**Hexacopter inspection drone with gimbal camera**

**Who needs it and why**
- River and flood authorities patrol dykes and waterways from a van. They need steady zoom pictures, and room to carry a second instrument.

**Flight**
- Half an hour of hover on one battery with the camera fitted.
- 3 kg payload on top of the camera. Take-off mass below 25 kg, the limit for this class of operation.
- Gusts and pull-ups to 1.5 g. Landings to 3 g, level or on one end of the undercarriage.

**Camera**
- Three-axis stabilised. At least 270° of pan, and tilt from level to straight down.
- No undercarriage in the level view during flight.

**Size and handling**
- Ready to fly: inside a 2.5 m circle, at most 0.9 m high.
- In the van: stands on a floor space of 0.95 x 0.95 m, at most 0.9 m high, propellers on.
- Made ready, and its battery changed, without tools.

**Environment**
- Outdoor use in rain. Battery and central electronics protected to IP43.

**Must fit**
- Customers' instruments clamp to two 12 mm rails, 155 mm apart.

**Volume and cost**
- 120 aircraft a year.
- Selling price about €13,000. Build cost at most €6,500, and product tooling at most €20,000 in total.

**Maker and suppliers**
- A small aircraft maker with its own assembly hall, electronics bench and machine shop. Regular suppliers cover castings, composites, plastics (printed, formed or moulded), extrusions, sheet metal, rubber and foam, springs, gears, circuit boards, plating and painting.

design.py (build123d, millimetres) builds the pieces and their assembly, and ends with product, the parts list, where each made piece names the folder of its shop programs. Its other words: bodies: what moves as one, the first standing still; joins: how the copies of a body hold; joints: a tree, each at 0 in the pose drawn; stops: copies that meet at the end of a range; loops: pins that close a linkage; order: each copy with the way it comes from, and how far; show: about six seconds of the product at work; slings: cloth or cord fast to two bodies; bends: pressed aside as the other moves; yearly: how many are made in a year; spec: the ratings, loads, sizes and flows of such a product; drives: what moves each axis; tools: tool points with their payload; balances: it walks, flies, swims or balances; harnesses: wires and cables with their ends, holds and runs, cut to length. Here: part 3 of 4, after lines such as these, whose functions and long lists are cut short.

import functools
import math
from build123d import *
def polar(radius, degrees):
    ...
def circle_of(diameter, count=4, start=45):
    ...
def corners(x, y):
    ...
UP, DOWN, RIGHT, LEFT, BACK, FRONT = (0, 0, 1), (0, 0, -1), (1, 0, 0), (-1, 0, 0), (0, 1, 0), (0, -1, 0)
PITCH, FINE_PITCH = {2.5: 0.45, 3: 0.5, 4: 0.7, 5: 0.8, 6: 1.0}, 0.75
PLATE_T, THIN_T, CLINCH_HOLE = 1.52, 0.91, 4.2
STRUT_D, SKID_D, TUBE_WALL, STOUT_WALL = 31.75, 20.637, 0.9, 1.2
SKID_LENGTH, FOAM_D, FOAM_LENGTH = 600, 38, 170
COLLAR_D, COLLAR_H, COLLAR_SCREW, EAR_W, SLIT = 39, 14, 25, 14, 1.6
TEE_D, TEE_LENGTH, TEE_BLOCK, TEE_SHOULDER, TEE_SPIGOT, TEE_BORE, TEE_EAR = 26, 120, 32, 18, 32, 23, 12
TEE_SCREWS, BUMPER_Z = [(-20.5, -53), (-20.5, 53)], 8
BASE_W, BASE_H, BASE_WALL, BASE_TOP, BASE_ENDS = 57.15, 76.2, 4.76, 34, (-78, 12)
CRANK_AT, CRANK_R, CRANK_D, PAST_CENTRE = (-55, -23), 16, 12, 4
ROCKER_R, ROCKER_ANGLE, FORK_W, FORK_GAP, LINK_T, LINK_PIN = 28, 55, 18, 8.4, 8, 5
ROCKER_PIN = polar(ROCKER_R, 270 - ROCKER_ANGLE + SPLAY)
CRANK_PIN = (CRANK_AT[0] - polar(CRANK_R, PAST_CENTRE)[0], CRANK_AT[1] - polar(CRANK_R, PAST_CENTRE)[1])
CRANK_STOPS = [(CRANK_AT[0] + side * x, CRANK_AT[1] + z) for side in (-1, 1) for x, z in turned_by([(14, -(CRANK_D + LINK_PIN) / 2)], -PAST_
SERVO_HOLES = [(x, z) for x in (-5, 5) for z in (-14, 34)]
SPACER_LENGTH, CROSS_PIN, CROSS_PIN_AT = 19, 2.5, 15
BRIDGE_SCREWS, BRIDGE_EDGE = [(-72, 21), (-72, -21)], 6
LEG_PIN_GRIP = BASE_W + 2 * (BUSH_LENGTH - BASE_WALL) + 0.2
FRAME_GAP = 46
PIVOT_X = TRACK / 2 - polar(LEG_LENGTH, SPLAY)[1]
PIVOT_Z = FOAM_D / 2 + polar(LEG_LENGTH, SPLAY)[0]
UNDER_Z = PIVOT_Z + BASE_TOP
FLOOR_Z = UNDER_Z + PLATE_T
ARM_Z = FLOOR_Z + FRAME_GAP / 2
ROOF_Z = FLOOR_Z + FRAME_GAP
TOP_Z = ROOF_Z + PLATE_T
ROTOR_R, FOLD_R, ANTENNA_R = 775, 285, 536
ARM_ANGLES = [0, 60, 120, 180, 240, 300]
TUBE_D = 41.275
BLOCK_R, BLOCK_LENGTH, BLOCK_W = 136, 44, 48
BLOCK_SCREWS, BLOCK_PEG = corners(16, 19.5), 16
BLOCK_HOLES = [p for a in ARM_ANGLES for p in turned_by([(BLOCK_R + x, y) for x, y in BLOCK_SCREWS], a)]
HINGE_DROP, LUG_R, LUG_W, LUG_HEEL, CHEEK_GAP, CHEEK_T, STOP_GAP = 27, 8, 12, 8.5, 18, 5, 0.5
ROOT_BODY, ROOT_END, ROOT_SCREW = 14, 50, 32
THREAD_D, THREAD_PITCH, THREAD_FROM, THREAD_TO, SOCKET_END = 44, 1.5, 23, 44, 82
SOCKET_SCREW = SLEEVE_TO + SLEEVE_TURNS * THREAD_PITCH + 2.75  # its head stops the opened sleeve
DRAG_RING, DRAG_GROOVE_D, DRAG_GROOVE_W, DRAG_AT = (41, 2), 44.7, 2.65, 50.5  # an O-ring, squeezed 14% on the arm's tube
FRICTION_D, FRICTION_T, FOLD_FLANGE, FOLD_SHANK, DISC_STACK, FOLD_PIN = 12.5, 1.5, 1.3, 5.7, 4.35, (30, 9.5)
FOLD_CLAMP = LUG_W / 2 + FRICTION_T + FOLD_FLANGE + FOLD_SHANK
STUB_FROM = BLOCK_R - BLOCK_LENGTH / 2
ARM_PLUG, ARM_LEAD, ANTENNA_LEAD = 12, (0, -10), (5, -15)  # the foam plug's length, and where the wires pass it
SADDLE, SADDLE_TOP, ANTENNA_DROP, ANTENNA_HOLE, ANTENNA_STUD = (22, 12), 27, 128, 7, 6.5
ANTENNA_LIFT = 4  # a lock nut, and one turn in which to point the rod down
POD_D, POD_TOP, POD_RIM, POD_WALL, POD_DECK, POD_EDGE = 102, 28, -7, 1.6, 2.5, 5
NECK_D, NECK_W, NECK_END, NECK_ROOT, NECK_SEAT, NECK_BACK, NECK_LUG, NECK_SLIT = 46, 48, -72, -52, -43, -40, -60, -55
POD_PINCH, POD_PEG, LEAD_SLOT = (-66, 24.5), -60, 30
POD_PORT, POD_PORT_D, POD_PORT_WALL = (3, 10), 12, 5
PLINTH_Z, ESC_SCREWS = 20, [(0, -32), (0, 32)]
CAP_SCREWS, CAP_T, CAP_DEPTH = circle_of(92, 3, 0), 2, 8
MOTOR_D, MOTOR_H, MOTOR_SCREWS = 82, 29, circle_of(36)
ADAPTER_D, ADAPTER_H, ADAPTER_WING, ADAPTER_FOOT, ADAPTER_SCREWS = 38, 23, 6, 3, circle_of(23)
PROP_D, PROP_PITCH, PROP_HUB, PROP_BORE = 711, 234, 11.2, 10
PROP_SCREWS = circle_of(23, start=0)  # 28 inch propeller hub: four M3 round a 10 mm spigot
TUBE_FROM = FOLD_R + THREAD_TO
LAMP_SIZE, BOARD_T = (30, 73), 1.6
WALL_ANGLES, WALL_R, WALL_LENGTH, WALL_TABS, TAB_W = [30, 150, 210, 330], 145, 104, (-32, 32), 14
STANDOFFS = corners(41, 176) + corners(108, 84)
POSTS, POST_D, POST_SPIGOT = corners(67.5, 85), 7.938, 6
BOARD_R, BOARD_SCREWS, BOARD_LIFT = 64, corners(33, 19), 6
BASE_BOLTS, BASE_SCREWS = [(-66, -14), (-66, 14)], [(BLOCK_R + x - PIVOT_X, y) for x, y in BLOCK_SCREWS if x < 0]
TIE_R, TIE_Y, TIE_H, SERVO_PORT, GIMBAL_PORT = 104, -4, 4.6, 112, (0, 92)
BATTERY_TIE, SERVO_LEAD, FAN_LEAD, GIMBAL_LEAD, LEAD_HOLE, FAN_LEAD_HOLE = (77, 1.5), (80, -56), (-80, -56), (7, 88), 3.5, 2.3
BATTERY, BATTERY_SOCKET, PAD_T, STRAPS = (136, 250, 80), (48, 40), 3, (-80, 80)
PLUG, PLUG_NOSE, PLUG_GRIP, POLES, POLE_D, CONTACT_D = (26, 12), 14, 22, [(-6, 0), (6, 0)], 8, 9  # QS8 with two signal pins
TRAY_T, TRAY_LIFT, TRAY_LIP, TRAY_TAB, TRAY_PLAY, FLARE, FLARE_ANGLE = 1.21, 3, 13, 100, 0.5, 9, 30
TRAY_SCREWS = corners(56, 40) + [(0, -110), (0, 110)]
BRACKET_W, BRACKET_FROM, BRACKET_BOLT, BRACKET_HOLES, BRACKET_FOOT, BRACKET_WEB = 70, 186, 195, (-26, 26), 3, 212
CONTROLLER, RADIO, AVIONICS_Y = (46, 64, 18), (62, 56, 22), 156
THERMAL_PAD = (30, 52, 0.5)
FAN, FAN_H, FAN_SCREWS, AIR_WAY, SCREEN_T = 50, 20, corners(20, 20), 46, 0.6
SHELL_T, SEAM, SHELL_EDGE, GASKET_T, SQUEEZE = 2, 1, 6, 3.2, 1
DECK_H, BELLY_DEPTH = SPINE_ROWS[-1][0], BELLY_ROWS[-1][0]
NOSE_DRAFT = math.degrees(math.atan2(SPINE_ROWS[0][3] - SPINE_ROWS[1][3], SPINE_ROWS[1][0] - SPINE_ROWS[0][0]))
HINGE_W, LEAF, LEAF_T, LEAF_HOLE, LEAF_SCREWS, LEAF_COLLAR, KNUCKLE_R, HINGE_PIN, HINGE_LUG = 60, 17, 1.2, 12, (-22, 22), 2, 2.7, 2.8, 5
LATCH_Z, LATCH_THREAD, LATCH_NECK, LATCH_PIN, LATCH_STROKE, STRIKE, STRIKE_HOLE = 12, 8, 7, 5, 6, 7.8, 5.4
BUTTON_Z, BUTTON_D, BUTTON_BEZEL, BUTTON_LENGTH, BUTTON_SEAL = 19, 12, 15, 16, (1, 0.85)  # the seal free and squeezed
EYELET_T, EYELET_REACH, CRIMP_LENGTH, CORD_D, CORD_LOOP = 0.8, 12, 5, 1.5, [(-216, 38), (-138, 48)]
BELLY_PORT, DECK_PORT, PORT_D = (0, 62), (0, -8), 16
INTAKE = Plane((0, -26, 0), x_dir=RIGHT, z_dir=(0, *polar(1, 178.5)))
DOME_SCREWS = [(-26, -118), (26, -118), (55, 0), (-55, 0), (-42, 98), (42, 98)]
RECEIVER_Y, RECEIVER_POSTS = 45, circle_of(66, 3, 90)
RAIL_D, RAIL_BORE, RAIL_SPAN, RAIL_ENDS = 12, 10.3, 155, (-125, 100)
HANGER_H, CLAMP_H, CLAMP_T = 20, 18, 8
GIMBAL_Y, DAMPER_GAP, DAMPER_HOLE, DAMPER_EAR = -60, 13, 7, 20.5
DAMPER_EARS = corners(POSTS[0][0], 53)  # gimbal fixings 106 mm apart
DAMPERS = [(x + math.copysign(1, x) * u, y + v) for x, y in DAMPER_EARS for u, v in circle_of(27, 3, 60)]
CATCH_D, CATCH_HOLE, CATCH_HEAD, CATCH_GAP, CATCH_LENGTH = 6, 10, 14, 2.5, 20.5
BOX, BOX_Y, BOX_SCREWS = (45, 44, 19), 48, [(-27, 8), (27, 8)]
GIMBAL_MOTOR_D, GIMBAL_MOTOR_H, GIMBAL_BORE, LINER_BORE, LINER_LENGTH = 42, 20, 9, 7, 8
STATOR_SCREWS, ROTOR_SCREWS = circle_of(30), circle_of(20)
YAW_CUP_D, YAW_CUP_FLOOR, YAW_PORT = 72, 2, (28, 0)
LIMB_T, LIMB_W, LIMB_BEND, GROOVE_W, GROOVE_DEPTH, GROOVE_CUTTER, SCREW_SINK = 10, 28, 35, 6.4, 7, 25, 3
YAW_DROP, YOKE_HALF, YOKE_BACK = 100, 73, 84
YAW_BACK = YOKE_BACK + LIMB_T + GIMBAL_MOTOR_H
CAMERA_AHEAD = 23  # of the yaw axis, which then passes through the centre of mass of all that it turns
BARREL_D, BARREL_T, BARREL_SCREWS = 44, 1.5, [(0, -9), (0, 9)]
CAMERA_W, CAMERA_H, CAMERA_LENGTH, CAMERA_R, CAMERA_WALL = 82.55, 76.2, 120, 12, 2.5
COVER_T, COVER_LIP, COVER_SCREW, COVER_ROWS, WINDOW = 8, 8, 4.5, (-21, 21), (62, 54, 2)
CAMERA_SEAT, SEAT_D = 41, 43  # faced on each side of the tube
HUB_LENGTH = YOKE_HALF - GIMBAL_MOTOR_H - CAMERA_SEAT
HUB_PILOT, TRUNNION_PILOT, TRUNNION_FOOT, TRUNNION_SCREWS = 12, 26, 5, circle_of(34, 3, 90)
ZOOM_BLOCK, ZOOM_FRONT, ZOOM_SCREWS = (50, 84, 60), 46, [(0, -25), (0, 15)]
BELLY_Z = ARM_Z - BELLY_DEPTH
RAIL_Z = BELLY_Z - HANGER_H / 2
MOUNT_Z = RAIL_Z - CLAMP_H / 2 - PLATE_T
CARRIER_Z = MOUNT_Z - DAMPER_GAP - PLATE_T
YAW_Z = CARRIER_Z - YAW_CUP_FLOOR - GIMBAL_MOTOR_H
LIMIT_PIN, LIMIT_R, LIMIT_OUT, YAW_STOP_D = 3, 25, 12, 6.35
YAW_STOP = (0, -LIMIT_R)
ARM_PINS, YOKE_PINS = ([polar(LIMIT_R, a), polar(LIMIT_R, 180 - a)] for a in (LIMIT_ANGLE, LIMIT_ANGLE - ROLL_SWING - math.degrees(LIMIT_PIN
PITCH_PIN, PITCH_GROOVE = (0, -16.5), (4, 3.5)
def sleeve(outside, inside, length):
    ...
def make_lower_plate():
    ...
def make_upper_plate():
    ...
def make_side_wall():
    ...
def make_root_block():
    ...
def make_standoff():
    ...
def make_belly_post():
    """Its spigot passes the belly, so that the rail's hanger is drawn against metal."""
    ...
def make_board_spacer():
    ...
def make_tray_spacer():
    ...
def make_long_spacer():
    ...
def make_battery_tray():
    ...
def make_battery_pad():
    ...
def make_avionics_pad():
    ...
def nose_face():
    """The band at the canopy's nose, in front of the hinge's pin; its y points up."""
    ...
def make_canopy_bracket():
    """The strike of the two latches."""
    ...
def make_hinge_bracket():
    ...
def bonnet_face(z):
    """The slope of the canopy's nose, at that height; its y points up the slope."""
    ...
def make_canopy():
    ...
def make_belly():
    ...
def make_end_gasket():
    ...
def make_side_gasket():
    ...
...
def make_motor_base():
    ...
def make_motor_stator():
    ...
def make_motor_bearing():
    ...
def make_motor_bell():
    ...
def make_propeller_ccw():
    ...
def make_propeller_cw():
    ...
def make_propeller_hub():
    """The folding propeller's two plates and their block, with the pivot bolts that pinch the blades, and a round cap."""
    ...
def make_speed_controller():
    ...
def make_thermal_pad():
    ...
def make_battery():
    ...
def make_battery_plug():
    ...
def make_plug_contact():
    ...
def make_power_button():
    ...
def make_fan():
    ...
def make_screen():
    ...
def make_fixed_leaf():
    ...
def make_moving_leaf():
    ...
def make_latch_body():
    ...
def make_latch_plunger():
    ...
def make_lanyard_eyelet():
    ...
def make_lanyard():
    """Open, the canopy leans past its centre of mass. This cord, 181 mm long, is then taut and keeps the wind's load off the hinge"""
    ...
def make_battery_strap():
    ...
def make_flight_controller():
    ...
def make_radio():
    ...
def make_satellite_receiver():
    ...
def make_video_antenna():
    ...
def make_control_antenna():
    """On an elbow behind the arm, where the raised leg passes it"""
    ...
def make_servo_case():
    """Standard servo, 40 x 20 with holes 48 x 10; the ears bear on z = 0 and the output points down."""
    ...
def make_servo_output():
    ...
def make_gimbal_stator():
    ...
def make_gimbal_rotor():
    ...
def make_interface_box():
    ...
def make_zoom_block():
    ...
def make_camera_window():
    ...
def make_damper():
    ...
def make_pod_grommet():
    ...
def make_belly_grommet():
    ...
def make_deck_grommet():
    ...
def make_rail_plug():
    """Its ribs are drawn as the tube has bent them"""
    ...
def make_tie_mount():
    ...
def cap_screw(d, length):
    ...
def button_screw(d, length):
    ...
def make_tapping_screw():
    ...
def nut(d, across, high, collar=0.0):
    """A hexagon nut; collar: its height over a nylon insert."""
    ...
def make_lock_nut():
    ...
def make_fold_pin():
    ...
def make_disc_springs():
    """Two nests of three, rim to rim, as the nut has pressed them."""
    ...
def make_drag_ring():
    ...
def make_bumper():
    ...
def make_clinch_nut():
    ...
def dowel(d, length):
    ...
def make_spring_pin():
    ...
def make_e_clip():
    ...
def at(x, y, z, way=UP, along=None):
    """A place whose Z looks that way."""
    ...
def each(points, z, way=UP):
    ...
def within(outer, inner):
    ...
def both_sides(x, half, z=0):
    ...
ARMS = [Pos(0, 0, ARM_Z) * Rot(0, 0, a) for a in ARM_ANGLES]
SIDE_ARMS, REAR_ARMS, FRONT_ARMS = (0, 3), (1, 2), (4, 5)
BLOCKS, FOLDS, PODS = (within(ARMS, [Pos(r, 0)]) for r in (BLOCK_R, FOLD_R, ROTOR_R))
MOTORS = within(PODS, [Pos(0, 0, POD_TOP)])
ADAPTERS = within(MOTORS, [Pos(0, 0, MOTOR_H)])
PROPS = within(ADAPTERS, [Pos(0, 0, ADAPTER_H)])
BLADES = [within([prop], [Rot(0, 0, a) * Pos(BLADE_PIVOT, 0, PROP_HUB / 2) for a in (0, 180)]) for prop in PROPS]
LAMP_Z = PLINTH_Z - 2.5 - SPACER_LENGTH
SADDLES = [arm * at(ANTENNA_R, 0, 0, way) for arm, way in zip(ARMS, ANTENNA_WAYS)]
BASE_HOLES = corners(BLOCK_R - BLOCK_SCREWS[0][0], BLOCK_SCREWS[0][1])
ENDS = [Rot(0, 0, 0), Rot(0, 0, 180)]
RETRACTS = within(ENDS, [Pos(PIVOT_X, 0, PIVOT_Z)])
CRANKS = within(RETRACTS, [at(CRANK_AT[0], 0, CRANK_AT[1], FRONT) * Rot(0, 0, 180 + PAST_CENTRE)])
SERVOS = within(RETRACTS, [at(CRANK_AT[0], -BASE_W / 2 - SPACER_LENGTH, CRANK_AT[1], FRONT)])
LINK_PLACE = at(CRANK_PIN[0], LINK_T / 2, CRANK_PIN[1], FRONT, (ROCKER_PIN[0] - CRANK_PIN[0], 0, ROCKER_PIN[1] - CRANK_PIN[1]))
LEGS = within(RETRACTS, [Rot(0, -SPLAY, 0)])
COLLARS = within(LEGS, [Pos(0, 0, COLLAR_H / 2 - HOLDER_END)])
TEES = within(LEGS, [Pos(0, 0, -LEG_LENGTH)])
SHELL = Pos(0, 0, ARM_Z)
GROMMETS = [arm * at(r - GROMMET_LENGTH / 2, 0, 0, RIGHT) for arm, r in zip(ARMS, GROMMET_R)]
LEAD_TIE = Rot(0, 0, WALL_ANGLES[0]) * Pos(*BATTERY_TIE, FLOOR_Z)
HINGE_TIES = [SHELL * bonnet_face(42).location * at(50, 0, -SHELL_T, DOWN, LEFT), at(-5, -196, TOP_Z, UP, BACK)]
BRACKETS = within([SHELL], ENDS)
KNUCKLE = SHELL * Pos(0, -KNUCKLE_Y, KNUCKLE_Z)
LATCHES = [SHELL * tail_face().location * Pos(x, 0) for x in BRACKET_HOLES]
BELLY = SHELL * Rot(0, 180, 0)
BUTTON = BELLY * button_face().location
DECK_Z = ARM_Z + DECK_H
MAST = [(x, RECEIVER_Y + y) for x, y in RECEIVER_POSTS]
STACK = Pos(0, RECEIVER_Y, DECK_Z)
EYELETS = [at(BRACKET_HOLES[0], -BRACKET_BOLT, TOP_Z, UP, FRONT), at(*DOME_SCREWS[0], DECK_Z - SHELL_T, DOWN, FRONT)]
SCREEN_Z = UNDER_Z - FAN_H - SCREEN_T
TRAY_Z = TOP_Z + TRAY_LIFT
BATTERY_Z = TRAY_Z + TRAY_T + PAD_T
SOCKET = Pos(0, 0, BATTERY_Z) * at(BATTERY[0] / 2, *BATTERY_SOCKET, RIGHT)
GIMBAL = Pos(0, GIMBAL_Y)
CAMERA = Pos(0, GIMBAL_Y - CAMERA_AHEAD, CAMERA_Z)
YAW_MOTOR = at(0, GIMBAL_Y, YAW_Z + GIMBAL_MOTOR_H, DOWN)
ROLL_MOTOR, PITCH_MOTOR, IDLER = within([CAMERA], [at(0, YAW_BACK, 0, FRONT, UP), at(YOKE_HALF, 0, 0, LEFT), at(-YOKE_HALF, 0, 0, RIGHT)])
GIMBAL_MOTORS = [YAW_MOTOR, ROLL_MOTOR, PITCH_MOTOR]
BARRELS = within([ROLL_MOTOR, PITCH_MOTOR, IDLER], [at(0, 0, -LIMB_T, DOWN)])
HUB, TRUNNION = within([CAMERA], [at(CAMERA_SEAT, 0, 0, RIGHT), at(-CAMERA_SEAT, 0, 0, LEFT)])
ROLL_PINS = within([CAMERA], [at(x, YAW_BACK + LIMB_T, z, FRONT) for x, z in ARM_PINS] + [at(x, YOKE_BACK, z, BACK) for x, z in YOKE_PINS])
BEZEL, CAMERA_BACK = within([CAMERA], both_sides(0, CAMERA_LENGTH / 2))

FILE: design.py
def on_rails(ys):
    return [Pos(side * RAIL_SPAN / 2, y, RAIL_Z) * end for side, end in zip((1, -1), ENDS) for y in ys]


def placed(piece, places):
    return [place * piece for place in places]


if __name__ == "__main__":
    m3x6, m3x8, m25x6 = button_screw(3, 6), button_screw(3, 8), button_screw(2.5, 6)
    assembly = Compound(children=[
        Pos(0, 0, UNDER_Z) * make_lower_plate(),  # Lower plate-1
        Pos(0, 0, ROOF_Z) * make_upper_plate(),  # Upper plate-1
        *placed(make_side_wall(), [Rot(0, 0, a) * at(WALL_R - PLATE_T / 2, 0, ARM_Z, RIGHT) for a in WALL_ANGLES]),  # Side wall
        *placed(make_standoff(), each(STANDOFFS, FLOOR_Z) + each(MAST, DECK_Z)),  # Standoff
        *placed(make_belly_post(), each(POSTS, UNDER_Z, DOWN)),  # Belly post
        *placed(m3x8, each(STANDOFFS, UNDER_Z, DOWN) + each(STANDOFFS, TOP_Z) + each(POSTS, FLOOR_Z)),  # Standoff screw
        *placed(make_root_block(), BLOCKS),  # Root block
        *placed(m3x8, each(BLOCK_HOLES, TOP_Z) + each([p for p in BLOCK_HOLES if min(math.dist(p, q) for q in BASE_HOLES) > 1], UNDER_Z, DOWN)),  # Root screw
        Pos(0, 0, FLOOR_Z + BOARD_LIFT) * make_power_board(),  # Power board-1
        *placed(make_board_spacer(), each(BOARD_SCREWS, FLOOR_Z)),  # Board spacer
        *placed(cap_screw(3, 14), each(BOARD_SCREWS, FLOOR_Z + BOARD_LIFT + BOARD_T)),  # Board screw
        *placed(make_lock_nut(), each(BOARD_SCREWS, UNDER_Z, DOWN) + each(FAN_SCREWS, SCREEN_Z, DOWN)),  # Lock nut
        Pos(0, 0, UNDER_Z - FAN_H) * make_fan(),  # Fan-1
        *placed(make_screen(), [Pos(0, 0, SCREEN_Z), STACK * Pos(0, 0, -SHELL_T - SCREEN_T)]),  # Vent screen
        *placed(button_screw(3, 30), each(FAN_SCREWS, FLOOR_Z)),  # Fan screw
        *placed(make_tie_mount(), within(ARMS, [Pos(TIE_R, TIE_Y, -FRAME_GAP / 2)]) + [LEAD_TIE, *HINGE_TIES]),  # Tie mount
        Pos(0, -AVIONICS_Y, FLOOR_Z) * make_avionics_pad(),  # Avionics pad-1
        Pos(0, -AVIONICS_Y, FLOOR_Z + PAD_T) * make_flight_controller(),  # Flight controller-1
        Pos(0, AVIONICS_Y, FLOOR_Z + THERMAL_PAD[2]) * make_radio(),  # Radio-1
        Pos(0, 0, TRAY_Z) * make_battery_tray(),  # Battery tray-1
        *placed(make_tray_spacer(), each(TRAY_SCREWS, TOP_Z)),  # Tray spacer
        *placed(m3x8, each(TRAY_SCREWS, TRAY_Z + TRAY_T)),  # Tray screw
        Pos(0, 0, TRAY_Z + TRAY_T) * make_battery_pad(),  # Battery pad-1
        Pos(0, 0, BATTERY_Z) * make_battery(),  # Battery-1
        SOCKET * make_battery_plug(),  # Battery plug-1
        *placed(make_plug_contact(), within([SOCKET], each(POLES, 1 - PLUG_NOSE))),  # Plug contact
        *placed(make_battery_strap(), [Pos(0, y, TRAY_Z) for y in STRAPS]),  # Battery strap
        BRACKETS[0] * make_canopy_bracket(),  # Canopy bracket-1
        BRACKETS[1] * make_hinge_bracket(),  # Hinge bracket-1
        *placed(make_clinch_nut(), within(BRACKETS, [at(x, BRACKET_BOLT, FRAME_GAP / 2 - PLATE_T, DOWN) for x in BRACKET_HOLES]) + each(TRAY_SCREWS, ROOF_Z, DOWN)),  # Clinch nut
        *placed(m3x6, each([(x, BRACKET_BOLT) for x in BRACKET_HOLES] + [(BRACKET_HOLES[1], -BRACKET_BOLT)], TOP_Z) + [EYELETS[0] * Pos(0, 0, EYELET_T)]),  # Bracket screw
        KNUCKLE * make_fixed_leaf(),  # Hinge base-1
        KNUCKLE * at(0, 0, 0, (0, *polar(1, -NOSE_DRAFT)), LEFT) * make_moving_leaf(),  # Hinge wing-1
        *placed(m3x6, within([KNUCKLE], each([(x, LEAF_HOLE) for x in LEAF_SCREWS], KNUCKLE_R - LEAF_T - PLATE_T, DOWN))),  # Hinge screw
        SHELL * make_canopy(),  # Canopy-1
        *placed(m3x6, [SHELL * nose_face().location * Pos(x, LEAF_HOLE) for x in LEAF_SCREWS]),  # Canopy screw
        *placed(make_latch_body(), LATCHES),  # Latch body
        *placed(make_latch_plunger(), LATCHES),  # Latch plunger
        *placed(nut(LATCH_THREAD, 13, 4), within(LATCHES, [at(0, 0, -SHELL_T, DOWN)])),  # Latch nut
        *placed(make_lanyard_eyelet(), EYELETS),  # Lanyard eyelet
        SHELL * Pos(BRACKET_HOLES[0], 0) * make_lanyard(),  # Lanyard-1
        BELLY * make_belly(),  # Belly-1
        BUTTON * Pos(0, 0, BUTTON_SEAL[1]) * make_power_button(),  # Power button-1
        BUTTON * sleeve(BUTTON_BEZEL, BUTTON_D, BUTTON_SEAL[0]),  # Button seal-1
        BUTTON * at(0, 0, -SHELL_T, DOWN) * nut(BUTTON_D, 14, 2.5),  # Button nut-1
        *placed(make_end_gasket(), within(BRACKETS, [Pos(0, 0, -SEAM)])),  # End gasket
        *placed(make_side_gasket(), within(BRACKETS, [Pos(0, 0, -SEAM), at(0, 0, GASKET_T - SEAM, DOWN)])),  # Side gasket
        *placed(make_arm_grommet(), [GROMMETS[k] for k in REAR_ARMS + FRONT_ARMS]),  # Arm grommet
        *placed(make_side_grommet(), [GROMMETS[k] for k in SIDE_ARMS]),  # Side grommet
        Pos(0, 0, UNDER_Z - GASKET_T) * make_bulkhead(),  # Bulkhead-1
        Pos(*BELLY_PORT, BELLY_Z) * make_belly_grommet(),  # Belly grommet-1
        Pos(*DECK_PORT, DECK_Z - SHELL_T) * make_deck_grommet(),  # Deck grommet-1
        Pos(0, 0, DECK_Z) * make_dome(),  # Dome-1
        *placed(make_tapping_screw(), [EYELETS[1] * Pos(0, 0, EYELET_T)] + each(DOME_SCREWS[1:], DECK_Z - SHELL_T, DOWN)),  # Dome screw
        STACK * make_air_stack(),  # Air stack-1
        *placed(make_tapping_screw(), within([STACK], each(FAN_SCREWS, -SHELL_T - SCREEN_T, DOWN))),  # Stack screw
        *placed(make_grille(), within([Pos(0, 0, DECK_Z) * INTAKE.location], [Pos(), at(0, 0, THIN_T, DOWN, LEFT)])),  # Grille
        Pos(0, RECEIVER_Y, DECK_Z + FRAME_GAP) * make_ground_plane(),  # Ground plane-1
        *placed(m3x8, each(MAST, DECK_Z - SHELL_T, DOWN) + each(MAST, DECK_Z + FRAME_GAP + THIN_T)),  # Receiver screw
        Pos(0, RECEIVER_Y, DECK_Z + FRAME_GAP + THIN_T) * make_satellite_receiver(),  # Satellite receiver-1
        *placed(make_stub_tube(), within(ARMS, [Pos(STUB_FROM, 0)])),  # Stub tube
        *placed(make_arm_plug(), [block * ENDS[k in (2, 3)] for k, block in enumerate(BLOCKS)]),  # Arm plug
        *placed(make_fold_root(), FOLDS),  # Fold root
        *placed(make_fold_socket(), FOLDS),  # Fold socket
        *placed(make_lock_sleeve(), FOLDS),  # Lock sleeve
        *placed(make_drag_ring(), within(FOLDS, [at(DRAG_AT + DRAG_GROOVE_W / 2, 0, 0, RIGHT)])),  # Drag ring
        *placed(make_fold_bush(), within(FOLDS, both_sides(0, FOLD_CLAMP - FOLD_SHANK, -HINGE_DROP))),  # Fold bush
        *placed(make_friction_washer(), within(FOLDS, both_sides(0, LUG_W / 2, -HINGE_DROP))),  # Friction washer
        *placed(make_disc_springs(), within(FOLDS, [at(0, -FOLD_CLAMP, -HINGE_DROP, FRONT)])),  # Disc spring stack
        *placed(make_fold_pin(), within(FOLDS, [at(0, -FOLD_CLAMP - DISC_STACK, -HINGE_DROP, FRONT)])),  # Fold pin
        *placed(nut(5, 8, 3.2, 5), within(FOLDS, [at(0, FOLD_CLAMP, -HINGE_DROP, BACK)])),  # Fold nut
        *placed(make_bush(), within(RETRACTS, [p for x, z in ((0, 0), CRANK_AT) for p in both_sides(x, BASE_W / 2 - BASE_WALL, z)])),  # Bush
        *placed(make_e_clip(), within(RETRACTS, [at(0, LEG_PIN_GRIP / 2 + 0.15, 0, BACK, UP)])),  # Circlip
        *placed(cap_screw(3, 4), within(FOLDS, both_sides(SOCKET_SCREW, TUBE_D / 2))),  # Stop screw
        *placed(button_screw(3, 5), within(ARMS, both_sides(FOLD_R - ROOT_SCREW, TUBE_D / 2) + [at(BLOCK_R + BLOCK_PEG, -BLOCK_W / 2, 0, FRONT), at(ROTOR_R + POD_PEG, -NECK_W / 2, 0, FRONT)])),  # Cross screw
        *placed(make_side_arm_tube(), [ARMS[k] * Pos(TUBE_FROM, 0) * Rot(ARM_ANGLES[k], 0, 0) for k in SIDE_ARMS]),  # Side arm tube
        *placed(make_rear_arm_tube(), [ARMS[k] * Pos(TUBE_FROM, 0) for k in REAR_ARMS]),  # Rear arm tube
        *placed(make_front_arm_tube(), [ARMS[k] * Pos(TUBE_FROM, 0) for k in FRONT_ARMS]),  # Front arm tube
        *placed(make_antenna_saddle(), SADDLES),  # Antenna saddle
        *placed(make_video_antenna(), [SADDLES[k] * Pos(0, 0, SADDLE_TOP) for k in REAR_ARMS]),  # Video antenna
        *placed(make_control_antenna(), [at(side * ANTENNA_R, SADDLE_TOP + ANTENNA_LIFT, ARM_Z, BACK, DOWN) for side in (1, -1)]),  # Control antenna
        *placed(nut(6, 10, 3), [SADDLES[k] * Pos(0, 0, SADDLE_TOP) for k in SIDE_ARMS]),  # Antenna nut
        *placed(make_pod(), PODS),  # Pod
        *placed(make_pod_grommet(), within(PODS, [at(NECK_SEAT, *POD_PORT, RIGHT)])),  # Pod grommet
        *placed(cap_screw(3, 14), within(PODS, [at(POD_PINCH[0], -EAR_W / 2, POD_PINCH[1], FRONT)])),  # Pod clamp screw
        *placed(make_pod_cap(), within(PODS, [Pos(0, 0, POD_RIM)])),  # Pod cap
        *placed(m3x8, within(PODS, each(CAP_SCREWS, POD_RIM - CAP_T, DOWN))),  # Cap screw
        *placed(make_thermal_pad(), within(PODS, [at(0, 0, PLINTH_Z, DOWN)]) + each([(side * RADIO[0] / 4, AVIONICS_Y) for side in (1, -1)], FLOOR_Z)),  # Thermal pad
        *placed(make_speed_controller(), within(PODS, [at(0, 0, PLINTH_Z, DOWN)])),  # Speed controller
        *placed(make_long_spacer(), within(PODS, each(ESC_SCREWS, LAMP_Z)) + within(SERVOS, each(SERVO_HOLES, 0, DOWN))),  # Long spacer
        *placed(make_lamp_board(), within(PODS, [at(0, 0, LAMP_Z, DOWN)])),  # Lamp board
        *placed(cap_screw(3, 30), within(PODS, each(ESC_SCREWS, LAMP_Z - BOARD_T, DOWN))),  # Controller screw
        *placed(make_motor_base(), MOTORS),  # Motor base
        *placed(make_motor_stator(), MOTORS),  # Motor stator
        *placed(make_motor_bearing(), within(MOTORS, [Pos(0, 0, 3), Pos(0, 0, 14)])),  # Motor bearing
        *placed(make_motor_bell(), MOTORS),  # Motor bell
        *placed(cap_screw(4, 10), within(PODS, each(MOTOR_SCREWS, PLINTH_Z + 4.2, DOWN))),  # Motor screw
        *placed(make_prop_adapter(), ADAPTERS),  # Prop adapter
        *placed(cap_screw(3, 8), within(ADAPTERS, each(ADAPTER_SCREWS, ADAPTER_FOOT))),  # Adapter screw
        *placed(make_propeller_hub(), PROPS[0::2]),  # Propeller hub CCW
        *placed(make_propeller_hub(), PROPS[1::2]),  # Propeller hub CW
        *placed(make_propeller_ccw(), sum(BLADES[0::2], [])),  # Propeller CCW
        *placed(make_propeller_cw(), sum(BLADES[1::2], [])),  # Propeller CW
        *placed(button_screw(3, 20), within(PROPS, each(PROP_SCREWS, PROP_HUB))),  # Prop screw
        *placed(make_retract_base(), RETRACTS),  # Retract base
        *placed(cap_screw(3, 12), each(BASE_HOLES, UNDER_Z - BASE_WALL, DOWN)),  # Base screw

        *placed(m3x6, within(RETRACTS, each(BASE_BOLTS, BASE_TOP + PLATE_T))),  # Retract screw
        *placed(make_bridge_plate(), both_sides(0, BASE_W / 2, PIVOT_Z)),  # Bridge plate
        *placed(cap_screw(4, 6), within(both_sides(0, BASE_W / 2, PIVOT_Z), each(corners(PIVOT_X + BRIDGE_SCREWS[0][0], BRIDGE_SCREWS[0][1]), PLATE_T))),  # Bridge screw
        *placed(dowel(LINK_PIN, 55), within(RETRACTS, [at(x, 27.5, z, FRONT) for x, z in CRANK_STOPS])),  # Stop pin
        *placed(make_servo_case(), SERVOS),  # Servo case
        *placed(make_servo_output(), within(SERVOS, [Rot(0, 0, 180 + PAST_CENTRE)])),  # Servo output
        *placed(cap_screw(3, 25), within(SERVOS, each(SERVO_HOLES, 2.5))),  # Servo screw
        *placed(make_crank(), CRANKS),  # Crank
        *placed(make_crank_shaft(), CRANKS),  # Crank shaft
        *placed(make_spring_pin(), within(CRANKS, [at(0, CRANK_D / 2, CROSS_PIN_AT, FRONT)])),  # Cross pin
        *placed(make_link(), within(RETRACTS, [LINK_PLACE])),  # Link
        *placed(dowel(LINK_PIN, FORK_W), within(RETRACTS, [at(x, FORK_W / 2, z, FRONT) for x, z in (CRANK_PIN, ROCKER_PIN)])),  # Link pin
        *placed(make_leg_holder(), LEGS),  # Leg holder
        *placed(make_leg_pin(), within(RETRACTS, [at(0, 0.1 - LEG_PIN_GRIP / 2, 0, FRONT)])),  # Leg pin
        *placed(make_leg_collar(), COLLARS),  # Leg collar
        *placed(cap_screw(4, 14), within(COLLARS, [at(-COLLAR_SCREW, -EAR_W / 2, 0, FRONT)])),  # Collar screw
        *placed(make_strut(), within(TEES, [Pos(0, 0, TEE_SHOULDER) * Rot(0, -90, 0)])),  # Strut
        *placed(make_tee(), TEES),  # Tee
        *placed(make_bumper(), within(TEES, [at(TEE_BLOCK / 2, 0, BUMPER_Z, LEFT)])),  # Bumper
        *placed(button_screw(3, 5), within(TEES, both_sides(0, STRUT_D / 2, TEE_SHOULDER + TEE_SPIGOT / 2))),  # Strut screw
        *placed(cap_screw(3, 12), within(TEES, each(TEE_SCREWS, TEE_EAR / 2))),  # Tee screw
        *placed(make_skid(), within(TEES, [Pos(0, -SKID_LENGTH / 2) * Rot(0, 0, 90)])),  # Skid
        *placed(make_skid_sleeve(), within(TEES, both_sides(0, SKID_LENGTH / 2 - FOAM_LENGTH))),  # Skid sleeve
        *placed(make_skid_plug(), within(TEES, both_sides(0, SKID_LENGTH / 2))),  # Skid plug
        *placed(make_rail(), [Pos(side * RAIL_SPAN / 2, RAIL_ENDS[0], RAIL_Z) * Rot(0, 0, 90) for side in (1, -1)]),  # Rail
        *placed(make_rail_plug(), [at(side * RAIL_SPAN / 2, y, RAIL_Z, way) for side in (1, -1) for y, way in zip(RAIL_ENDS, (FRONT, BACK))]),  # Rail plug
        *placed(make_rail_hanger(), on_rails([-POSTS[0][1], POSTS[0][1]])),  # Rail hanger
        *placed(cap_screw(3, 25), each(POSTS, BELLY_Z - HANGER_H, DOWN)),  # Hanger screw
        *placed(make_rail_clamp(), on_rails([GIMBAL_Y - DAMPER_EARS[0][1], GIMBAL_Y + DAMPER_EARS[0][1]])),  # Rail clamp
        *placed(make_safety_post(), within([GIMBAL], each(DAMPER_EARS, MOUNT_Z, DOWN))),  # Safety post
        *placed(cap_screw(3, 40), within([GIMBAL], each(DAMPER_EARS, MOUNT_Z - CATCH_LENGTH, DOWN))),  # Mount screw
        Pos(0, GIMBAL_Y, MOUNT_Z) * make_mount_plate(),  # Mount plate-1
        *placed(make_damper(), within([GIMBAL], each(DAMPERS, CARRIER_Z + PLATE_T))),  # Damper
        Pos(0, GIMBAL_Y, CARRIER_Z) * make_carrier_plate(),  # Carrier plate-1
        Pos(0, GIMBAL_Y + BOX_Y, CARRIER_Z + PLATE_T) * make_interface_box(),  # Interface box-1
        *placed(m25x6, within([GIMBAL * Pos(0, BOX_Y)], each(BOX_SCREWS, CARRIER_Z, DOWN))),  # Box screw
        Pos(0, GIMBAL_Y, CARRIER_Z) * make_yaw_housing(),  # Yaw housing-1
        *placed(cap_screw(2.5, 8), within([GIMBAL], each(STATOR_SCREWS, CARRIER_Z + PLATE_T))),  # Yaw screw
        GIMBAL * Pos(*YAW_STOP, CARRIER_Z - YAW_CUP_FLOOR) * make_yaw_stop(),  # Yaw stop-1
        GIMBAL * Pos(*YAW_STOP, CARRIER_Z + PLATE_T) * m3x8,  # Yaw stop screw-1
        *placed(make_gimbal_stator(), GIMBAL_MOTORS),  # Gimbal stator
        *placed(make_gimbal_rotor(), GIMBAL_MOTORS),  # Gimbal rotor
        Pos(0, GIMBAL_Y, YAW_Z) * make_yaw_arm(),  # Yaw arm-1
        CAMERA * make_yoke(),  # Yoke-1
        *placed(dowel(LIMIT_PIN, LIMB_T + LIMIT_OUT), within([GIMBAL], each(ARM_PINS, YAW_Z - LIMB_T)) + ROLL_PINS),  # Limit pin
        *placed(button_screw(2.5, 16), within(GIMBAL_MOTORS[:2], each(ROTOR_SCREWS, GIMBAL_MOTOR_H + LIMB_T))),  # Rotor screw
        *placed(make_cable_bush(), within(GIMBAL_MOTORS[:2], [Pos(0, 0, GIMBAL_MOTOR_H - LINER_LENGTH / 2)]) + [YAW_MOTOR * Pos(0, 0, 2 - LINER_LENGTH)]),  # Cable bush
        *placed(cap_screw(2.5, 12), within(BARRELS, each(STATOR_SCREWS, -SCREW_SINK))),  # Stator screw
        *placed(make_pilot_bush(), within([PITCH_MOTOR, IDLER], [Pos(0, 0, -LIMB_T)])),  # Pilot bush
        *placed(make_barrel_cap(), BARRELS),  # Barrel cap
        *placed(m25x6, within(BARRELS, each(BARREL_SCREWS, BARREL_T))),  # Barrel screw
        HUB * make_pitch_hub(),  # Pitch hub-1
        *placed(cap_screw(2.5, 20), within([HUB], each(ROTOR_SCREWS, CAMERA_W / 2 - CAMERA_WALL - CAMERA_SEAT, DOWN))),  # Hub screw
        TRUNNION * make_trunnion(),  # Trunnion-1
        TRUNNION * Pos(*PITCH_PIN) * dowel(LIMIT_PIN, 14),  # Pitch pin-1
        *placed(cap_screw(2.5, 8), within([TRUNNION], each(TRUNNION_SCREWS, TRUNNION_FOOT))),  # Trunnion screw
        IDLER * make_bearing_housing(),  # Bearing housing-1
        TRUNNION * Pos(0, 0, HUB_LENGTH) * sleeve(15.8, 12, 6),  # Pitch bearing inner ring-1
        TRUNNION * Pos(0, 0, HUB_LENGTH) * sleeve(24, 15.9, 6),  # Pitch bearing outer ring-1
        CAMERA * make_camera_housing(),  # Camera housing-1
        BEZEL * make_camera_bezel(),  # Camera bezel-1
        BEZEL * Pos(0, 0, COVER_T - WINDOW[2] - 0.5) * make_camera_window(),  # Camera window-1
        CAMERA_BACK * make_camera_back(),  # Camera back-1
        *placed(m25x6, within([BEZEL, CAMERA_BACK], [at(way[0] * CAMERA_W / 2, y, -COVER_SCREW, way) for way in (RIGHT, LEFT) for y in COVER_ROWS]) + within([CAMERA], each(ZOOM_SCREWS, -CAMERA_H / 2, DOWN))),  # Camera screw
        CAMERA * make_zoom_block(),  # Zoom block-1
    ])


# Wiring
#
# Rail     Source                                    Current                        Feeds
# 44.4 V   12S battery with switching BMS and fuse   55 to 67 A hover, 160 A peak   six speed controllers (J1 to J6, harness "Arm")
# 12 V     5 A converter U1 on the power board       2.5 A, 2.9 A peak              through fuses: lamps (J7 to J12), fan (J20), radio (J18), gimbal (J19)
# 5 V      5 A converter U2                          0.7 A                          flight controller (J17), and through it the satellite receiver
# 12 V     5 A converters U3 and U4                  1.5 A each, 4 A at stall       one retract servo each (J14, J15), so that a jammed leg can't pull the radio down
#
# Each rotor motor hangs on the 60 A controller in its pod ("Motor"), whose throttle comes from the flight controller by way of J16 and J7 to J12.
# The retract servos take their pulses by J16, J14 and J15. Each gimbal motor has its own encoder and driver, on the CAN bus of the interface box ("Gimbal", "Yaw motor lead").
# Four shunts and a divider report the battery's current and voltage. The button under the tail switches the battery's output on and off, by two signal pins of its plug ("Battery lead").
# That plug is the isolator, and is reached without tools; the pilot's kill switch stops the rotors over the radio.

SIGNAL_NETS = ["PWM5", "PWM4", "GEAR2", "PWM3", "CAN_L", "CAN_H", "SBUS", "LINK_RX", "LINK_TX", "PWM2", "PWM1", "GEAR1", "PWM6", "GND"]
SUPPLY_NETS = ["+5V", "+5V", "CURRENT", "VOLTAGE", "GND", "GND"]
RADIO_NETS = ["RADIO", "LINK_TX", "LINK_RX", "SBUS", "GND"]
GIMBAL_NETS = ["GIMBAL", "GIMBAL", "CAN_H", "CAN_L", "GND", "GND"]
BUS_NETS = ["GIMBAL", "CAN_H", "CAN_L", "GND"]
VIDEO_CORES = [("TX_P", "orange"), ("TX_N", "white"), ("RX_P", "green"), ("RX_N", "yellow"), ("SCREEN", "black")]
SIDES = ("left", "right")
ANTENNAS = ["Control antenna-1", "Video antenna-1", "Video antenna-2", "Control antenna-2"]
FRAME_OPEN = "Side wall-4"
FLOOR = Pos(0, 0, FLOOR_Z)
RADIO_FACE, CONTROLLER_FACE = AVIONICS_Y - RADIO[1] / 2, CONTROLLER[1] / 2 - AVIONICS_Y
BOX_PLACE = Pos(0, GIMBAL_Y + BOX_Y, CARRIER_Z + PLATE_T + BOX[2] / 2)


def spot(place, x=0.0, y=0.0, z=0.0):
    return [round(v, 3) for v in (place * Pos(x, y, z)).position]


def toward(place, way):
    return [round(v, 6) for v in (place * Pos(way)).position - place.position]


def on_board(number):
    return {"board": "Power board-1", "ref": f"J{number}"}


def wire_end(copy, by, place, point, out, row, **more):
    return {"on": copy, "by": by, "at": spot(place, *point), "out": toward(place, out), "row": toward(place, row), **more}


def hold(place, point, along, **how):
    return {**how, "at": spot(place, *point), "along": toward(place, along)}


def strands(nets, start, end, size, amps, first=1, black=False):
    """One wire for each net, pin for pin; supplies and returns carry the current."""
    supply = lambda net: net.startswith(("+", "GIMBAL", "SERVO", "RADIO", "LAMP"))
    colour = lambda k, net: "black" if black or net == "GND" else "red" if supply(net) else ("white", "yellow", "blue", "green")[k % 4]
    return [[net, f"{start}.{first + k}", f"{end}.{k + 1}", f"{size} {colour(k, net)}", amps if supply(net) or net == "GND" else 0.01] for k, net in enumerate(nets)]


def lead(name, start, end, via, nets, amps, size="AWG28 silicone", after=FRAME_OPEN, cover="twisted", **holds):
    return {"name": name, "after": after, "ends": {"a": start, "b": end}, "holds": holds, "runs": [{"via": ["a", *via, "b"], "cover": cover}], "wires": strands(nets, "a", "b", size, amps)}


def arm_harness(k):
    """Supply, throttle and lamp wires in one braid, with slack for the fold. They are soldered into the pod on the bench, and pass the open tube plugs first as the pod goes on."""
    n, arm, pod, later = k + 1, ARMS[k], PODS[k], {"after": FRAME_OPEN}
    return {
        "name": f"Arm {n}", "after": f"Speed controller-{n}",
        "ends": {"power": on_board(n) | later, "signal": on_board(n + 6) | later, "lamp": {"board": f"Lamp board-{n}", "ref": "J1", "after": f"Lamp board-{n}"},
                 "supply": wire_end(f"Speed controller-{n}", "solder", pod, (-16, 11, 11), LEFT, BACK, pitch=4),
                 "throttle": wire_end(f"Speed controller-{n}", "solder", pod, (-16, -11, 11), LEFT, BACK, pitch=1.5)},
        "holds": {"tie": hold(arm, (TIE_R, TIE_Y, TIE_H + 4 - FRAME_GAP / 2), RIGHT, tie=f"Tie mount-{n}", **later),
                  "plug": hold(arm, (BLOCK_R, *ARM_LEAD), RIGHT, by=f"Arm plug-{n}", **later),
                  "port": hold(pod, (NECK_SEAT + POD_PORT_WALL / 2, *POD_PORT), RIGHT, by=f"Pod grommet-{n}")},
        "runs": [["power", 21, "tie"], ["signal", 44, "tie"], {"via": ["tie", 33.5, "plug", 636.5, spot(arm, FOLD_R, 0, -8), "port"], "cover": "braid"},
                 ["port", 26, "supply"], ["port", 30, "throttle"], ["port", 31, spot(pod, -28, -2, 3), "lamp"]],
        "wires": [["VBAT", "power.2", "supply.2", "AWG14 silicone red", 12], ["GND", "power.1", "supply.1", "AWG14 silicone black", 12],
                  ["LAMP", "signal.1", "lamp.1", "AWG28 silicone red", 0.1], ["GND", "signal.2", "lamp.2", "AWG28 silicone black", 0.1],
                  ["GND", "signal.3", "throttle.1", "AWG28 silicone black", 0.01], [f"PWM{n}", "signal.4", "throttle.2", "AWG28 silicone white", 0.01]]}


def antenna_lead(k):
    """It goes in through the saddle, and turns freely in the open tube while the antenna is screwed home."""
    arm, side = ARMS[k], 1 if k < 2 else -1
    socket_x, height, length, way = (24, 20, 180, [(40, 105, 24), (52, 70, 26), (74, 36, 26), (86, 14, 12)]) if k in SIDE_ARMS else (14, 14, 90, [(26, 110, 12), (26, 88, 10), (34, 80, 5)])
    return {"name": f"Antenna {k + 1}", "after": ANTENNAS[k],
            "ends": {"radio": wire_end("Radio-1", "U.FL", FLOOR, (side * socket_x, RADIO_FACE, height), FRONT, UP, exit=[side, 0, 0], keyed="numbered sleeve", after=FRAME_OPEN),
                     "antenna": wire_end(ANTENNAS[k], "lead", SADDLES[k], (0, 0, SADDLE_TOP - ANTENNA_STUD), DOWN, RIGHT)},
            "holds": {"tie": hold(arm, (TIE_R, TIE_Y + side * 4.5, TIE_H + 1 - FRAME_GAP / 2), RIGHT, tie=f"Tie mount-{k + 1}", after=FRAME_OPEN),
                      "plug": hold(arm, (BLOCK_R, side * ANTENNA_LEAD[0], ANTENNA_LEAD[1]), RIGHT, by=f"Arm plug-{k + 1}", after=FRAME_OPEN)},
            "runs": [["radio", length, *[spot(FLOOR, side * x, y, z) for x, y, z in way], "tie", 33.5, "plug", 442.5, spot(arm, FOLD_R, side * 8, -8), spot(arm, ANTENNA_R - 40), "antenna"]],
            "cables": [{"kind": "coax", "d": 1.13, "from": "radio", "to": "antenna", "amps": 0.1}]}


def motor_harness(k):
    n, pod = k + 1, PODS[k]
    return {"name": f"Motor {n}", "after": f"Speed controller-{n}",
            "ends": {"motor": wire_end(f"Motor base-{n}", "lead", pod, (LEAD_SLOT, 0, POD_TOP), DOWN, BACK, pitch=3.2),
                     "controller": wire_end(f"Speed controller-{n}", "solder", pod, (16, 0, 10), RIGHT, BACK, pitch=4)},
            "runs": [["motor", 26, "controller"]],
            "wires": [[f"{phase}{n}", f"motor.{pin}", f"controller.{pin}", "AWG16 silicone black", 14] for pin, phase in enumerate("UVW", 1)]}


def gimbal_harness():
    """Fine wires that twist in the hollow shafts and are glued into the grooves of the limbs. They are soldered to the motors before these are fitted"""
    deep, radius = GROOVE_DEPTH - 1.8, GIMBAL_MOTOR_D / 2
    top, back, cross, side = YAW_DROP - LIMB_T + deep, YAW_BACK + deep, YOKE_BACK + deep, YOKE_HALF + deep
    here, corner = functools.partial(spot, CAMERA), 0.3 * (LIMB_BEND + deep)
    glued = lambda copy, point, along: hold(CAMERA, point, along, by="glue", on=copy)
    roll_shaft = lambda x: [here(x, back - 1, 8), here(x, YAW_BACK - 4, 0), here(x, cross + 6, 0)]
    coil = [here(x, CAMERA_AHEAD + y, YAW_DROP + 37) for x, y in circle_of(34, 8, 135)[:6]] + [here(10, CAMERA_AHEAD + 6, YAW_DROP + 39), here(0, CAMERA_AHEAD, YAW_DROP + 30)]  # takes up the yaw
    return {"name": "Gimbal", "after": "Stator screw-12",
            "ends": {"box": wire_end("Interface box-1", "JST GH 12", BOX_PLACE, (0, -BOX[1] / 2, 3), FRONT, RIGHT, fitted_in_place=True),
                     "video in": wire_end("Interface box-1", "U.FL", BOX_PLACE, (-6, 4 - BOX[1] / 2, BOX[2] / 2), UP, RIGHT, exit=FRONT),
                     "video out": wire_end("Zoom block-1", "U.FL", CAMERA, (-14, ZOOM_BLOCK[1] - ZOOM_FRONT, 10), BACK, UP, exit=LEFT),
                     "roll": wire_end("Gimbal stator-2", "solder", CAMERA, (0, YAW_BACK - 2, radius), UP, RIGHT, pitch=0.9),
                     "pitch": wire_end("Gimbal stator-3", "solder", CAMERA, (YOKE_HALF - 5, radius, 0), BACK, UP, pitch=0.9),
                     "camera": wire_end("Zoom block-1", "JST SH 4", CAMERA, (-16, ZOOM_BLOCK[1] - ZOOM_FRONT, 0), BACK, UP)},
            "holds": {"top": glued("Yaw arm-1", (0, 58, top), BACK), "back": glued("Yaw arm-1", (0, back, 50), DOWN),
                      "right": glued("Yoke-1", (30, cross, 0), RIGHT), "right side": glued("Yoke-1", (side, 46, 0), FRONT),
                      "left": glued("Yoke-1", (-30, cross, 0), LEFT), "left side": glued("Yoke-1", (-side, 28, 0), FRONT),
                      "fork": hold(CAMERA, (-6, CAMERA_AHEAD + 13, YAW_DROP + 37), LEFT), "inner fork": hold(CAMERA, (-32, 22, 0), BACK)},
            "runs": [["box", 14, "fork", 165, *coil, here(0, CAMERA_AHEAD, YAW_DROP + 2), here(0, CAMERA_AHEAD + 8, top), "top", 88, here(0, back - corner, top - corner), "back", 29, "roll"],
                     ["video in", 30, "fork"], ["inner fork", 36, "video out"],
                     ["back", 110, *roll_shaft(1.5), "right", 73, here(side - corner, cross - corner, 0), "right side", 27, "pitch"],
                     ["back", 110, *roll_shaft(-1.5), "left", 91, here(corner - side, cross - corner, 0), "left side", 92, here(2 - side, 6, 0), here(12 - YOKE_HALF, 0, 0),
                      here(-40, 1, 0), "inner fork", 48, here(-26, 48, 0), "camera"]],
            "wires": strands(BUS_NETS, "box", "roll", "AWG30 silicone", 0.3, black=True) + strands(BUS_NETS, "box", "pitch", "AWG30 silicone", 0.3, 5, black=True)
            + strands(BUS_NETS, "box", "camera", "AWG30 silicone", 0.35, 9, black=True),
            "cables": [{"kind": "micro-coax", "d": 0.64, "from": "video out", "to": "video in", "amps": 0.01}]}


def through_bulkhead(x, y, place=Location()):
    return hold(place, (x, y, UNDER_Z - GASKET_T / 2), DOWN, by="Bulkhead-1")


def down_to_gimbal(x, above):
    return [above, "bulkhead", 160, [x, BELLY_PORT[1] + 2, BELLY_Z + 16], [x, BELLY_PORT[1], BELLY_Z - 4], [2 * x, 42, BELLY_Z - 22]]


harnesses = [
    *map(arm_harness, range(6)), *map(antenna_lead, range(4)), *map(motor_harness, range(6)), gimbal_harness(),
    {"name": "Battery lead", "after": FRAME_OPEN,
     "ends": {"board": on_board(13) | {"out": toward(LEAD_TIE, (1, 0, 0.6))},
              "battery": wire_end("Battery-1", "QS8", SOCKET, (0, 0, PLUG_GRIP), UP, LEFT, drawn="Battery plug-1", amps=110),
              "signal": wire_end("Battery plug-1", "solder", SOCKET, (0, -PLUG[1] / 2 - 2, PLUG_GRIP - 6), FRONT, RIGHT, pitch=2),
              "button": wire_end("Power button-1", "JST PH 2", BUTTON, (0, 0, BUTTON_SEAL[1] - BUTTON_LENGTH), DOWN, RIGHT)},
     "holds": {"tie": hold(LEAD_TIE, (0, 0, TIE_H + 6.5), RIGHT, tie="Tie mount-7"), "tape": hold(FLOOR, (36, 140, 1.4), BACK, by="tape", on="Lower plate-1")},
     "runs": [["board", 26, "tie"], {"via": ["tie", 145, [*polar(SERVO_PORT + 10, 29), ROOF_Z], "battery"], "cover": "braid"},
              {"via": ["signal", 170, [*polar(SERVO_PORT - 16, 35), ROOF_Z], spot(FLOOR, 55, 80, 36), spot(FLOOR, 32, 112, 4), "tape", 150, spot(FLOOR, 34, 190, 6), "button"], "cover": "twisted"}],
     "wires": [["VIN", "board.2", "battery.2", "AWG8 silicone red", 67], ["GND", "board.1", "battery.1", "AWG8 silicone black", 67], *strands(["WAKE", "WAKE_RETURN"], "signal", "button", "AWG28 silicone", 0.01)]},
    lead("Fan lead", on_board(20), wire_end("Fan-1", "lead", Pos(0, 0, UNDER_Z), (-14, -FAN / 2, -5), FRONT, RIGHT, pitch=1), [40, "bulkhead", 90], ["LAMP", "GND"], 0.25,
         bulkhead=through_bulkhead(*FAN_LEAD)),
    lead("Controller signals", on_board(16), wire_end("Flight controller-1", "JST GH 14", FLOOR, (-4, CONTROLLER_FACE, 10), BACK, RIGHT), [60], SIGNAL_NETS, 0.05, cover="braid"),
    lead("Controller supply", on_board(17), wire_end("Flight controller-1", "JST GH 6", FLOOR, (14, CONTROLLER_FACE, 10), BACK, RIGHT), [90, spot(FLOOR, 12, -66, 28)], SUPPLY_NETS, 0.4),
    lead("Radio lead", on_board(18), wire_end("Radio-1", "JST GH 5", FLOOR, (6, RADIO_FACE, 9), FRONT, LEFT), [65], RADIO_NETS, 0.7),
    *[lead(f"Servo {k + 1}", on_board(14 + k), wire_end(f"Servo case-{k + 1}", "lead", SERVOS[k], (0, 30, 22), BACK, RIGHT, pitch=1.6),
           [41, "bulkhead", 40], [f"GEAR{k + 1}", f"SERVO{k + 1}", "GND"], 1.5, "AWG24 silicone", cover="braid", bulkhead=through_bulkhead(*SERVO_LEAD, end)) for k, end in enumerate(ENDS)],
    lead("Gimbal lead", on_board(19), wire_end("Interface box-1", "JST GH 6", BOX_PLACE, (-7, BOX[1] / 2, 0), BACK, RIGHT, after="Mount screw-4"), down_to_gimbal(-2.2, 32), GIMBAL_NETS, 0.6,
         cover="braid", bulkhead=through_bulkhead(-GIMBAL_LEAD[0], GIMBAL_LEAD[1])),
    {"name": "Video lead", "after": FRAME_OPEN,
     "ends": {"a": wire_end("Radio-1", "JST GH 7", FLOOR, (-5, RADIO_FACE, 17), FRONT, RIGHT),
              "b": wire_end("Interface box-1", "JST GH 7", BOX_PLACE, (7, BOX[1] / 2, 0), BACK, RIGHT, after="Mount screw-4")},
     "holds": {"bulkhead": through_bulkhead(*GIMBAL_LEAD)}, "runs": [["a", *down_to_gimbal(2.2, 52), "b"]],
     "cables": [{"kind": "2x2x0.05 screened twisted pair data cable", "d": 3.3, "from": "a", "to": "b",
                 "cores": [[net, str(pin), str(pin), colour, 0.01] for pin, (net, colour) in enumerate(VIDEO_CORES, 1)]}]},
    lead("Yaw motor lead", wire_end("Interface box-1", "JST GH 4", BOX_PLACE, (15, -BOX[1] / 2, 3), FRONT, RIGHT),
         wire_end("Gimbal stator-1", "lead", YAW_MOTOR, (GIMBAL_MOTOR_D / 2, 0, 4), RIGHT, BACK, pitch=0.9),
         [50, spot(GIMBAL, 23, 6, CARRIER_Z + 12), spot(GIMBAL, *YAW_PORT, CARRIER_Z)], BUS_NETS, 0.3, "AWG30 silicone", "Yaw screw-4"),
    lead("Receiver lead", wire_end("Satellite receiver-1", "lead", Pos(0, RECEIVER_Y, DECK_Z), (0, -27, FRAME_GAP + 6), FRONT, RIGHT, pitch=1),
         wire_end("Flight controller-1", "JST GH 4", FLOOR, (-5, -AVIONICS_Y - 16, PAD_T + CONTROLLER[2]), UP, RIGHT, fitted_in_place=True),
         [105, [*DECK_PORT, DECK_Z + 20], [*DECK_PORT, DECK_Z - 3], "deck", 65.5, "brow", 100, spot(SHELL, 8, -134, 116), "slope", 80, spot(SHELL, 66, -203, 48), "nose", 112, spot(SHELL, 25, -200, 48), spot(SHELL, 0, -214, 36), "roof", 52],
         ["+5V", "CAN_H", "CAN_L", "GND"], 0.1, after="Satellite receiver-1",
         **{name: hold(SHELL, (0, y, DECK_H - SHELL_T - 1.3), FRONT, by="tape", on="Canopy-1") for name, y in (("deck", -45), ("brow", -110))},
         slope=hold(SHELL * bonnet_face(80).location, (40, 0, -SHELL_T - 1.3), (0.6, -0.8, 0), by="tape", on="Canopy-1"),
         nose=hold(HINGE_TIES[0], (0, 0, TIE_H + 1.2), RIGHT, tie="Tie mount-8"),  # from here it crosses along the hinge
         roof=hold(HINGE_TIES[1], (0, 0, TIE_H + 1.2), RIGHT, tie="Tie mount-9", after="@canopy")),
]


# Pieces, bodies, joints and order of assembly

AL, AL_HARD, AL_SHEET, STAINLESS = "aluminium 6061-T6", "aluminium 7075-T6", "aluminium 5052-H32", "stainless steel 420"
BLACK, GRAPHITE, BLACK_PLASTIC = "#242426 anodised aluminium", "#3a3a3e paint", "#202022 plastic"
ROTOR_MOTOR = "brushless outrunner motor 82 x 29, 1.5 N m rated, 100 rpm/V, 44.4 V 1200 W, with 6901 bearings"
ROTOR_RPM = 3450  # at full throttle the propeller holds the motor, 4,440 rpm when free, to this: 2.6 N m, 1,200 W and about 74 N of thrust
SERVO = "waterproof servo 12 V, steel gears 300:1, 6 N m stall, 270 degrees, with potentiometer and stall cut-off"
GIMBAL_MOTOR = "hollow-shaft brushless gimbal motor 4210, 12 V 0.2 N m, with magnetic encoder and CAN driver"
PROPELLER = "folding carbon propeller 28 x 9.2 inch with hub and friction pivots"
BATTERY_PLUG = "keyed anti-spark plug QS8 with two signal pins, 110 A, 180 A peak"
HINGE, LATCH = "stainless butt hinge 60 x 34 with stop and M3 collars", "mini index plunger M8 x 0.75, 5 mm pin, with spring and rest position"


def made(material, finish, *names):
    return {name: {"folder": name.lower().replace(" ", "_"), "material": material, "finish": finish} for name in names}


def standard(size, *names):
    return {name: {"bought": size, "finish": "blackened steel", "material": "stainless steel 304"} for name in names}


def locking(size, *names):
    return standard(f"{size} with nylon patch", *names)


def unit(name, finish, grams, **more):
    return {"bought": name, "finish": finish, "grams": grams, **more}


def threads(points, d, z0, z1, male=False):
    return [{"male": male, "d": d, "pitch": PITCH.get(d, FINE_PITCH), "from": [x, y, z0], "to": [x, y, z1]} for x, y in points]


def sleeve_thread(male, x0, x1):
    return [{"male": male, "d": THREAD_D, "pitch": THREAD_PITCH, "from": [x0, 0, 0], "to": [x1, 0, 0]}]


pieces = {
    **made(AL_HARD, BLACK, "Lower plate", "Side wall", "Bridge plate", "Mount plate", "Carrier plate", "Link", "Crank", "Fold socket", "Skid"),
    **made(AL_SHEET, BLACK, "Battery tray", "Canopy bracket", "Hinge bracket", "Ground plane"),
    **made(AL_SHEET, "#0e0e10 anodised aluminium", "Grille"),
    **made(AL, "#b01820 anodised aluminium", "Standoff", "Belly post", "Board spacer", "Tray spacer", "Long spacer"),
    **made(AL, BLACK, "Upper plate", "Root block", "Stub tube", "Fold root", "Side arm tube", "Rear arm tube", "Front arm tube", "Antenna saddle", "Pod", "Prop adapter", "Retract base", "Leg holder", "Leg collar",
           "Strut", "Tee", "Rail", "Rail hanger", "Rail clamp", "Safety post", "Pilot bush", "Yaw housing", "Yaw stop", "Yaw arm", "Yoke", "Barrel cap", "Pitch hub", "Trunnion", "Bearing housing"),
    **made(AL, "#3a3a3e anodised aluminium", "Lock sleeve", "Camera housing", "Camera bezel", "Camera back"),
    **made(STAINLESS, "stainless steel", "Leg pin", "Crank shaft"),
    **made("stainless steel 303", "stainless steel", "Fold bush"),
    **made("phenolic laminate", "#3a2a1c plastic", "Friction washer"),
    **made("phosphor bronze", "bronze", "Bush"),
    **made("ASA", GRAPHITE, "Canopy", "Belly", "Dome"),
    **made("ASA", BLACK_PLASTIC, "Air stack"),
    **made("PC", "smoked clear", "Pod cap"),
    **made("PA6", BLACK_PLASTIC, "Skid plug", "Cable bush"),
    **made("foam", "black rubber", "Skid sleeve", "Battery pad", "Avionics pad", "End gasket", "Side gasket", "Arm grommet", "Side grommet", "Arm plug", "Bulkhead"),
    **made("FR4", "green", "Power board", "Lamp board"),
    "Motor base": unit(ROTOR_MOTOR, BLACK, 40, threads=threads(MOTOR_SCREWS, 4, 0, 8)),
    "Motor stator": unit(ROTOR_MOTOR, "copper", 155),
    "Motor bearing": unit(ROTOR_MOTOR, "steel", 10),
    "Motor bell": unit(ROTOR_MOTOR, BLACK, 110, threads=threads(ADAPTER_SCREWS, 3, MOTOR_H, MOTOR_H - 5.5)),
    **{f"Propeller hub {hand}": unit(f"{PROPELLER}, {hand}", BLACK, 30) for hand in ("CCW", "CW")},
    **{f"Propeller {hand}": unit(f"{PROPELLER}, {hand}", "#333335 plastic", 40) for hand in ("CCW", "CW")},
    "Speed controller": unit("potted brushless speed controller (ESC) 12S 60 A", "aluminium", 55),
    "Thermal pad": unit("self-adhesive thermal pad 30 x 52 x 0.5", "grey rubber", 2, material="silicone"),
    "Battery": unit("lithium battery 12S 44.4 V 35 Ah, 180 A peak, with protection (BMS), output switch for a remote button, fuse, thermistor and keyed QS8 socket", "#30343c plastic", 6500),
    "Battery plug": unit(BATTERY_PLUG, BLACK_PLASTIC, 14, material="PA6"),
    "Plug contact": unit(BATTERY_PLUG, "brass", 4, material="brass C360"),
    "Power button": unit("sealed momentary push button switch 12 mm, IP67, with JST PH socket", BLACK, 7, threads=threads([(0, 0)], BUTTON_D, 0, -10, True)),
    "Button seal": unit("flat rubber seal 12 x 15 x 1", "black rubber", 0.1, material="rubber EPDM"),
    "Button nut": unit("panel nut M12 x 0.75", "steel", 1.2, material="brass CW617N", threads=threads([(0, 0)], BUTTON_D, 0, 2.5)),
    "Fan": unit("splash-proof fan 50 x 50 x 20, 12 V 3 W", BLACK_PLASTIC, 40),
    "Vent screen": unit("stainless fan screen 50 x 50 with 0.9 mm openings", "blackened steel", 7, material="stainless steel 304"),
    **{name: unit(HINGE, "blackened steel", grams, material="stainless steel 304", threads=threads([(x, LEAF_HOLE) for x in LEAF_SCREWS], 3, KNUCKLE_R - LEAF_T, KNUCKLE_R + LEAF_COLLAR))
       for name, grams in (("Hinge base", 17), ("Hinge wing", 12))},
    "Latch body": unit(LATCH, "blackened steel", 10, material="stainless steel 303", threads=threads([(0, 0)], LATCH_THREAD, 0, -LATCH_NECK, True)),
    "Latch plunger": unit(LATCH, BLACK_PLASTIC, 7, material="stainless steel 303"),
    "Lanyard eyelet": unit("crimp eyelet M3 for 1.5 mm line", "stainless steel", 0.7, material="stainless steel 304"),
    "Lanyard": unit("braided aramid line 1.5 x 181", "black fabric", 0.4, material="cord", flexible=True),
    "Fold pin": unit("hardened stainless shoulder screw ISO 7379 6 x 30, M5", "blackened steel", 10, material=STAINLESS, threads=threads([(0, 0)], 5, -FOLD_PIN[0], -sum(FOLD_PIN), True)),
    "Disc spring stack": unit("six disc springs DIN 2093 A 12.5, three by three, 4.8 high when free", "stainless steel", 3, material="stainless spring steel 301"),
    "Drag ring": {"bought": "ORING 41x2", "finish": "black rubber", "material": "rubber EPDM"},
    "Bumper": {"bought": "FOOT 10x3", "finish": "black rubber"},
    "Battery strap": unit("webbing battery strap 20 x 500 with buckle", "black fabric", 12, material="fabric"),
    "Flight controller": unit("flight controller 5 V 3 W with three damped inertial units and barometer", "#d8641c plastic", 70),
    "Radio": unit("control and video radio, air unit, 12 V 8 W", "aluminium", 95),
    "Satellite receiver": unit("GNSS receiver with compass and patch antenna, 5 V 0.5 W", "white plastic", 40),
    "Video antenna": unit("2.4 GHz rod antenna with M6 stud and coaxial lead", BLACK_PLASTIC, 10, threads=threads([(0, 0)], 6, 0, -ANTENNA_STUD, True)),
    "Control antenna": unit("900 MHz elbow antenna with M6 stud and coaxial lead", BLACK_PLASTIC, 13, threads=threads([(0, 0)], 6, 0, -ANTENNA_STUD - ANTENNA_LIFT, True)),
    "Servo case": unit(SERVO, "#b01820 anodised aluminium", 75),
    "Servo output": unit(SERVO, "steel", 4),
    "Gimbal stator": unit(GIMBAL_MOTOR, BLACK, 48, threads=threads(STATOR_SCREWS, 2.5, 0, 6.5)),
    "Gimbal rotor": unit(GIMBAL_MOTOR, BLACK, 32, threads=threads(ROTOR_SCREWS, 2.5, GIMBAL_MOTOR_H, GIMBAL_MOTOR_H - 7)),
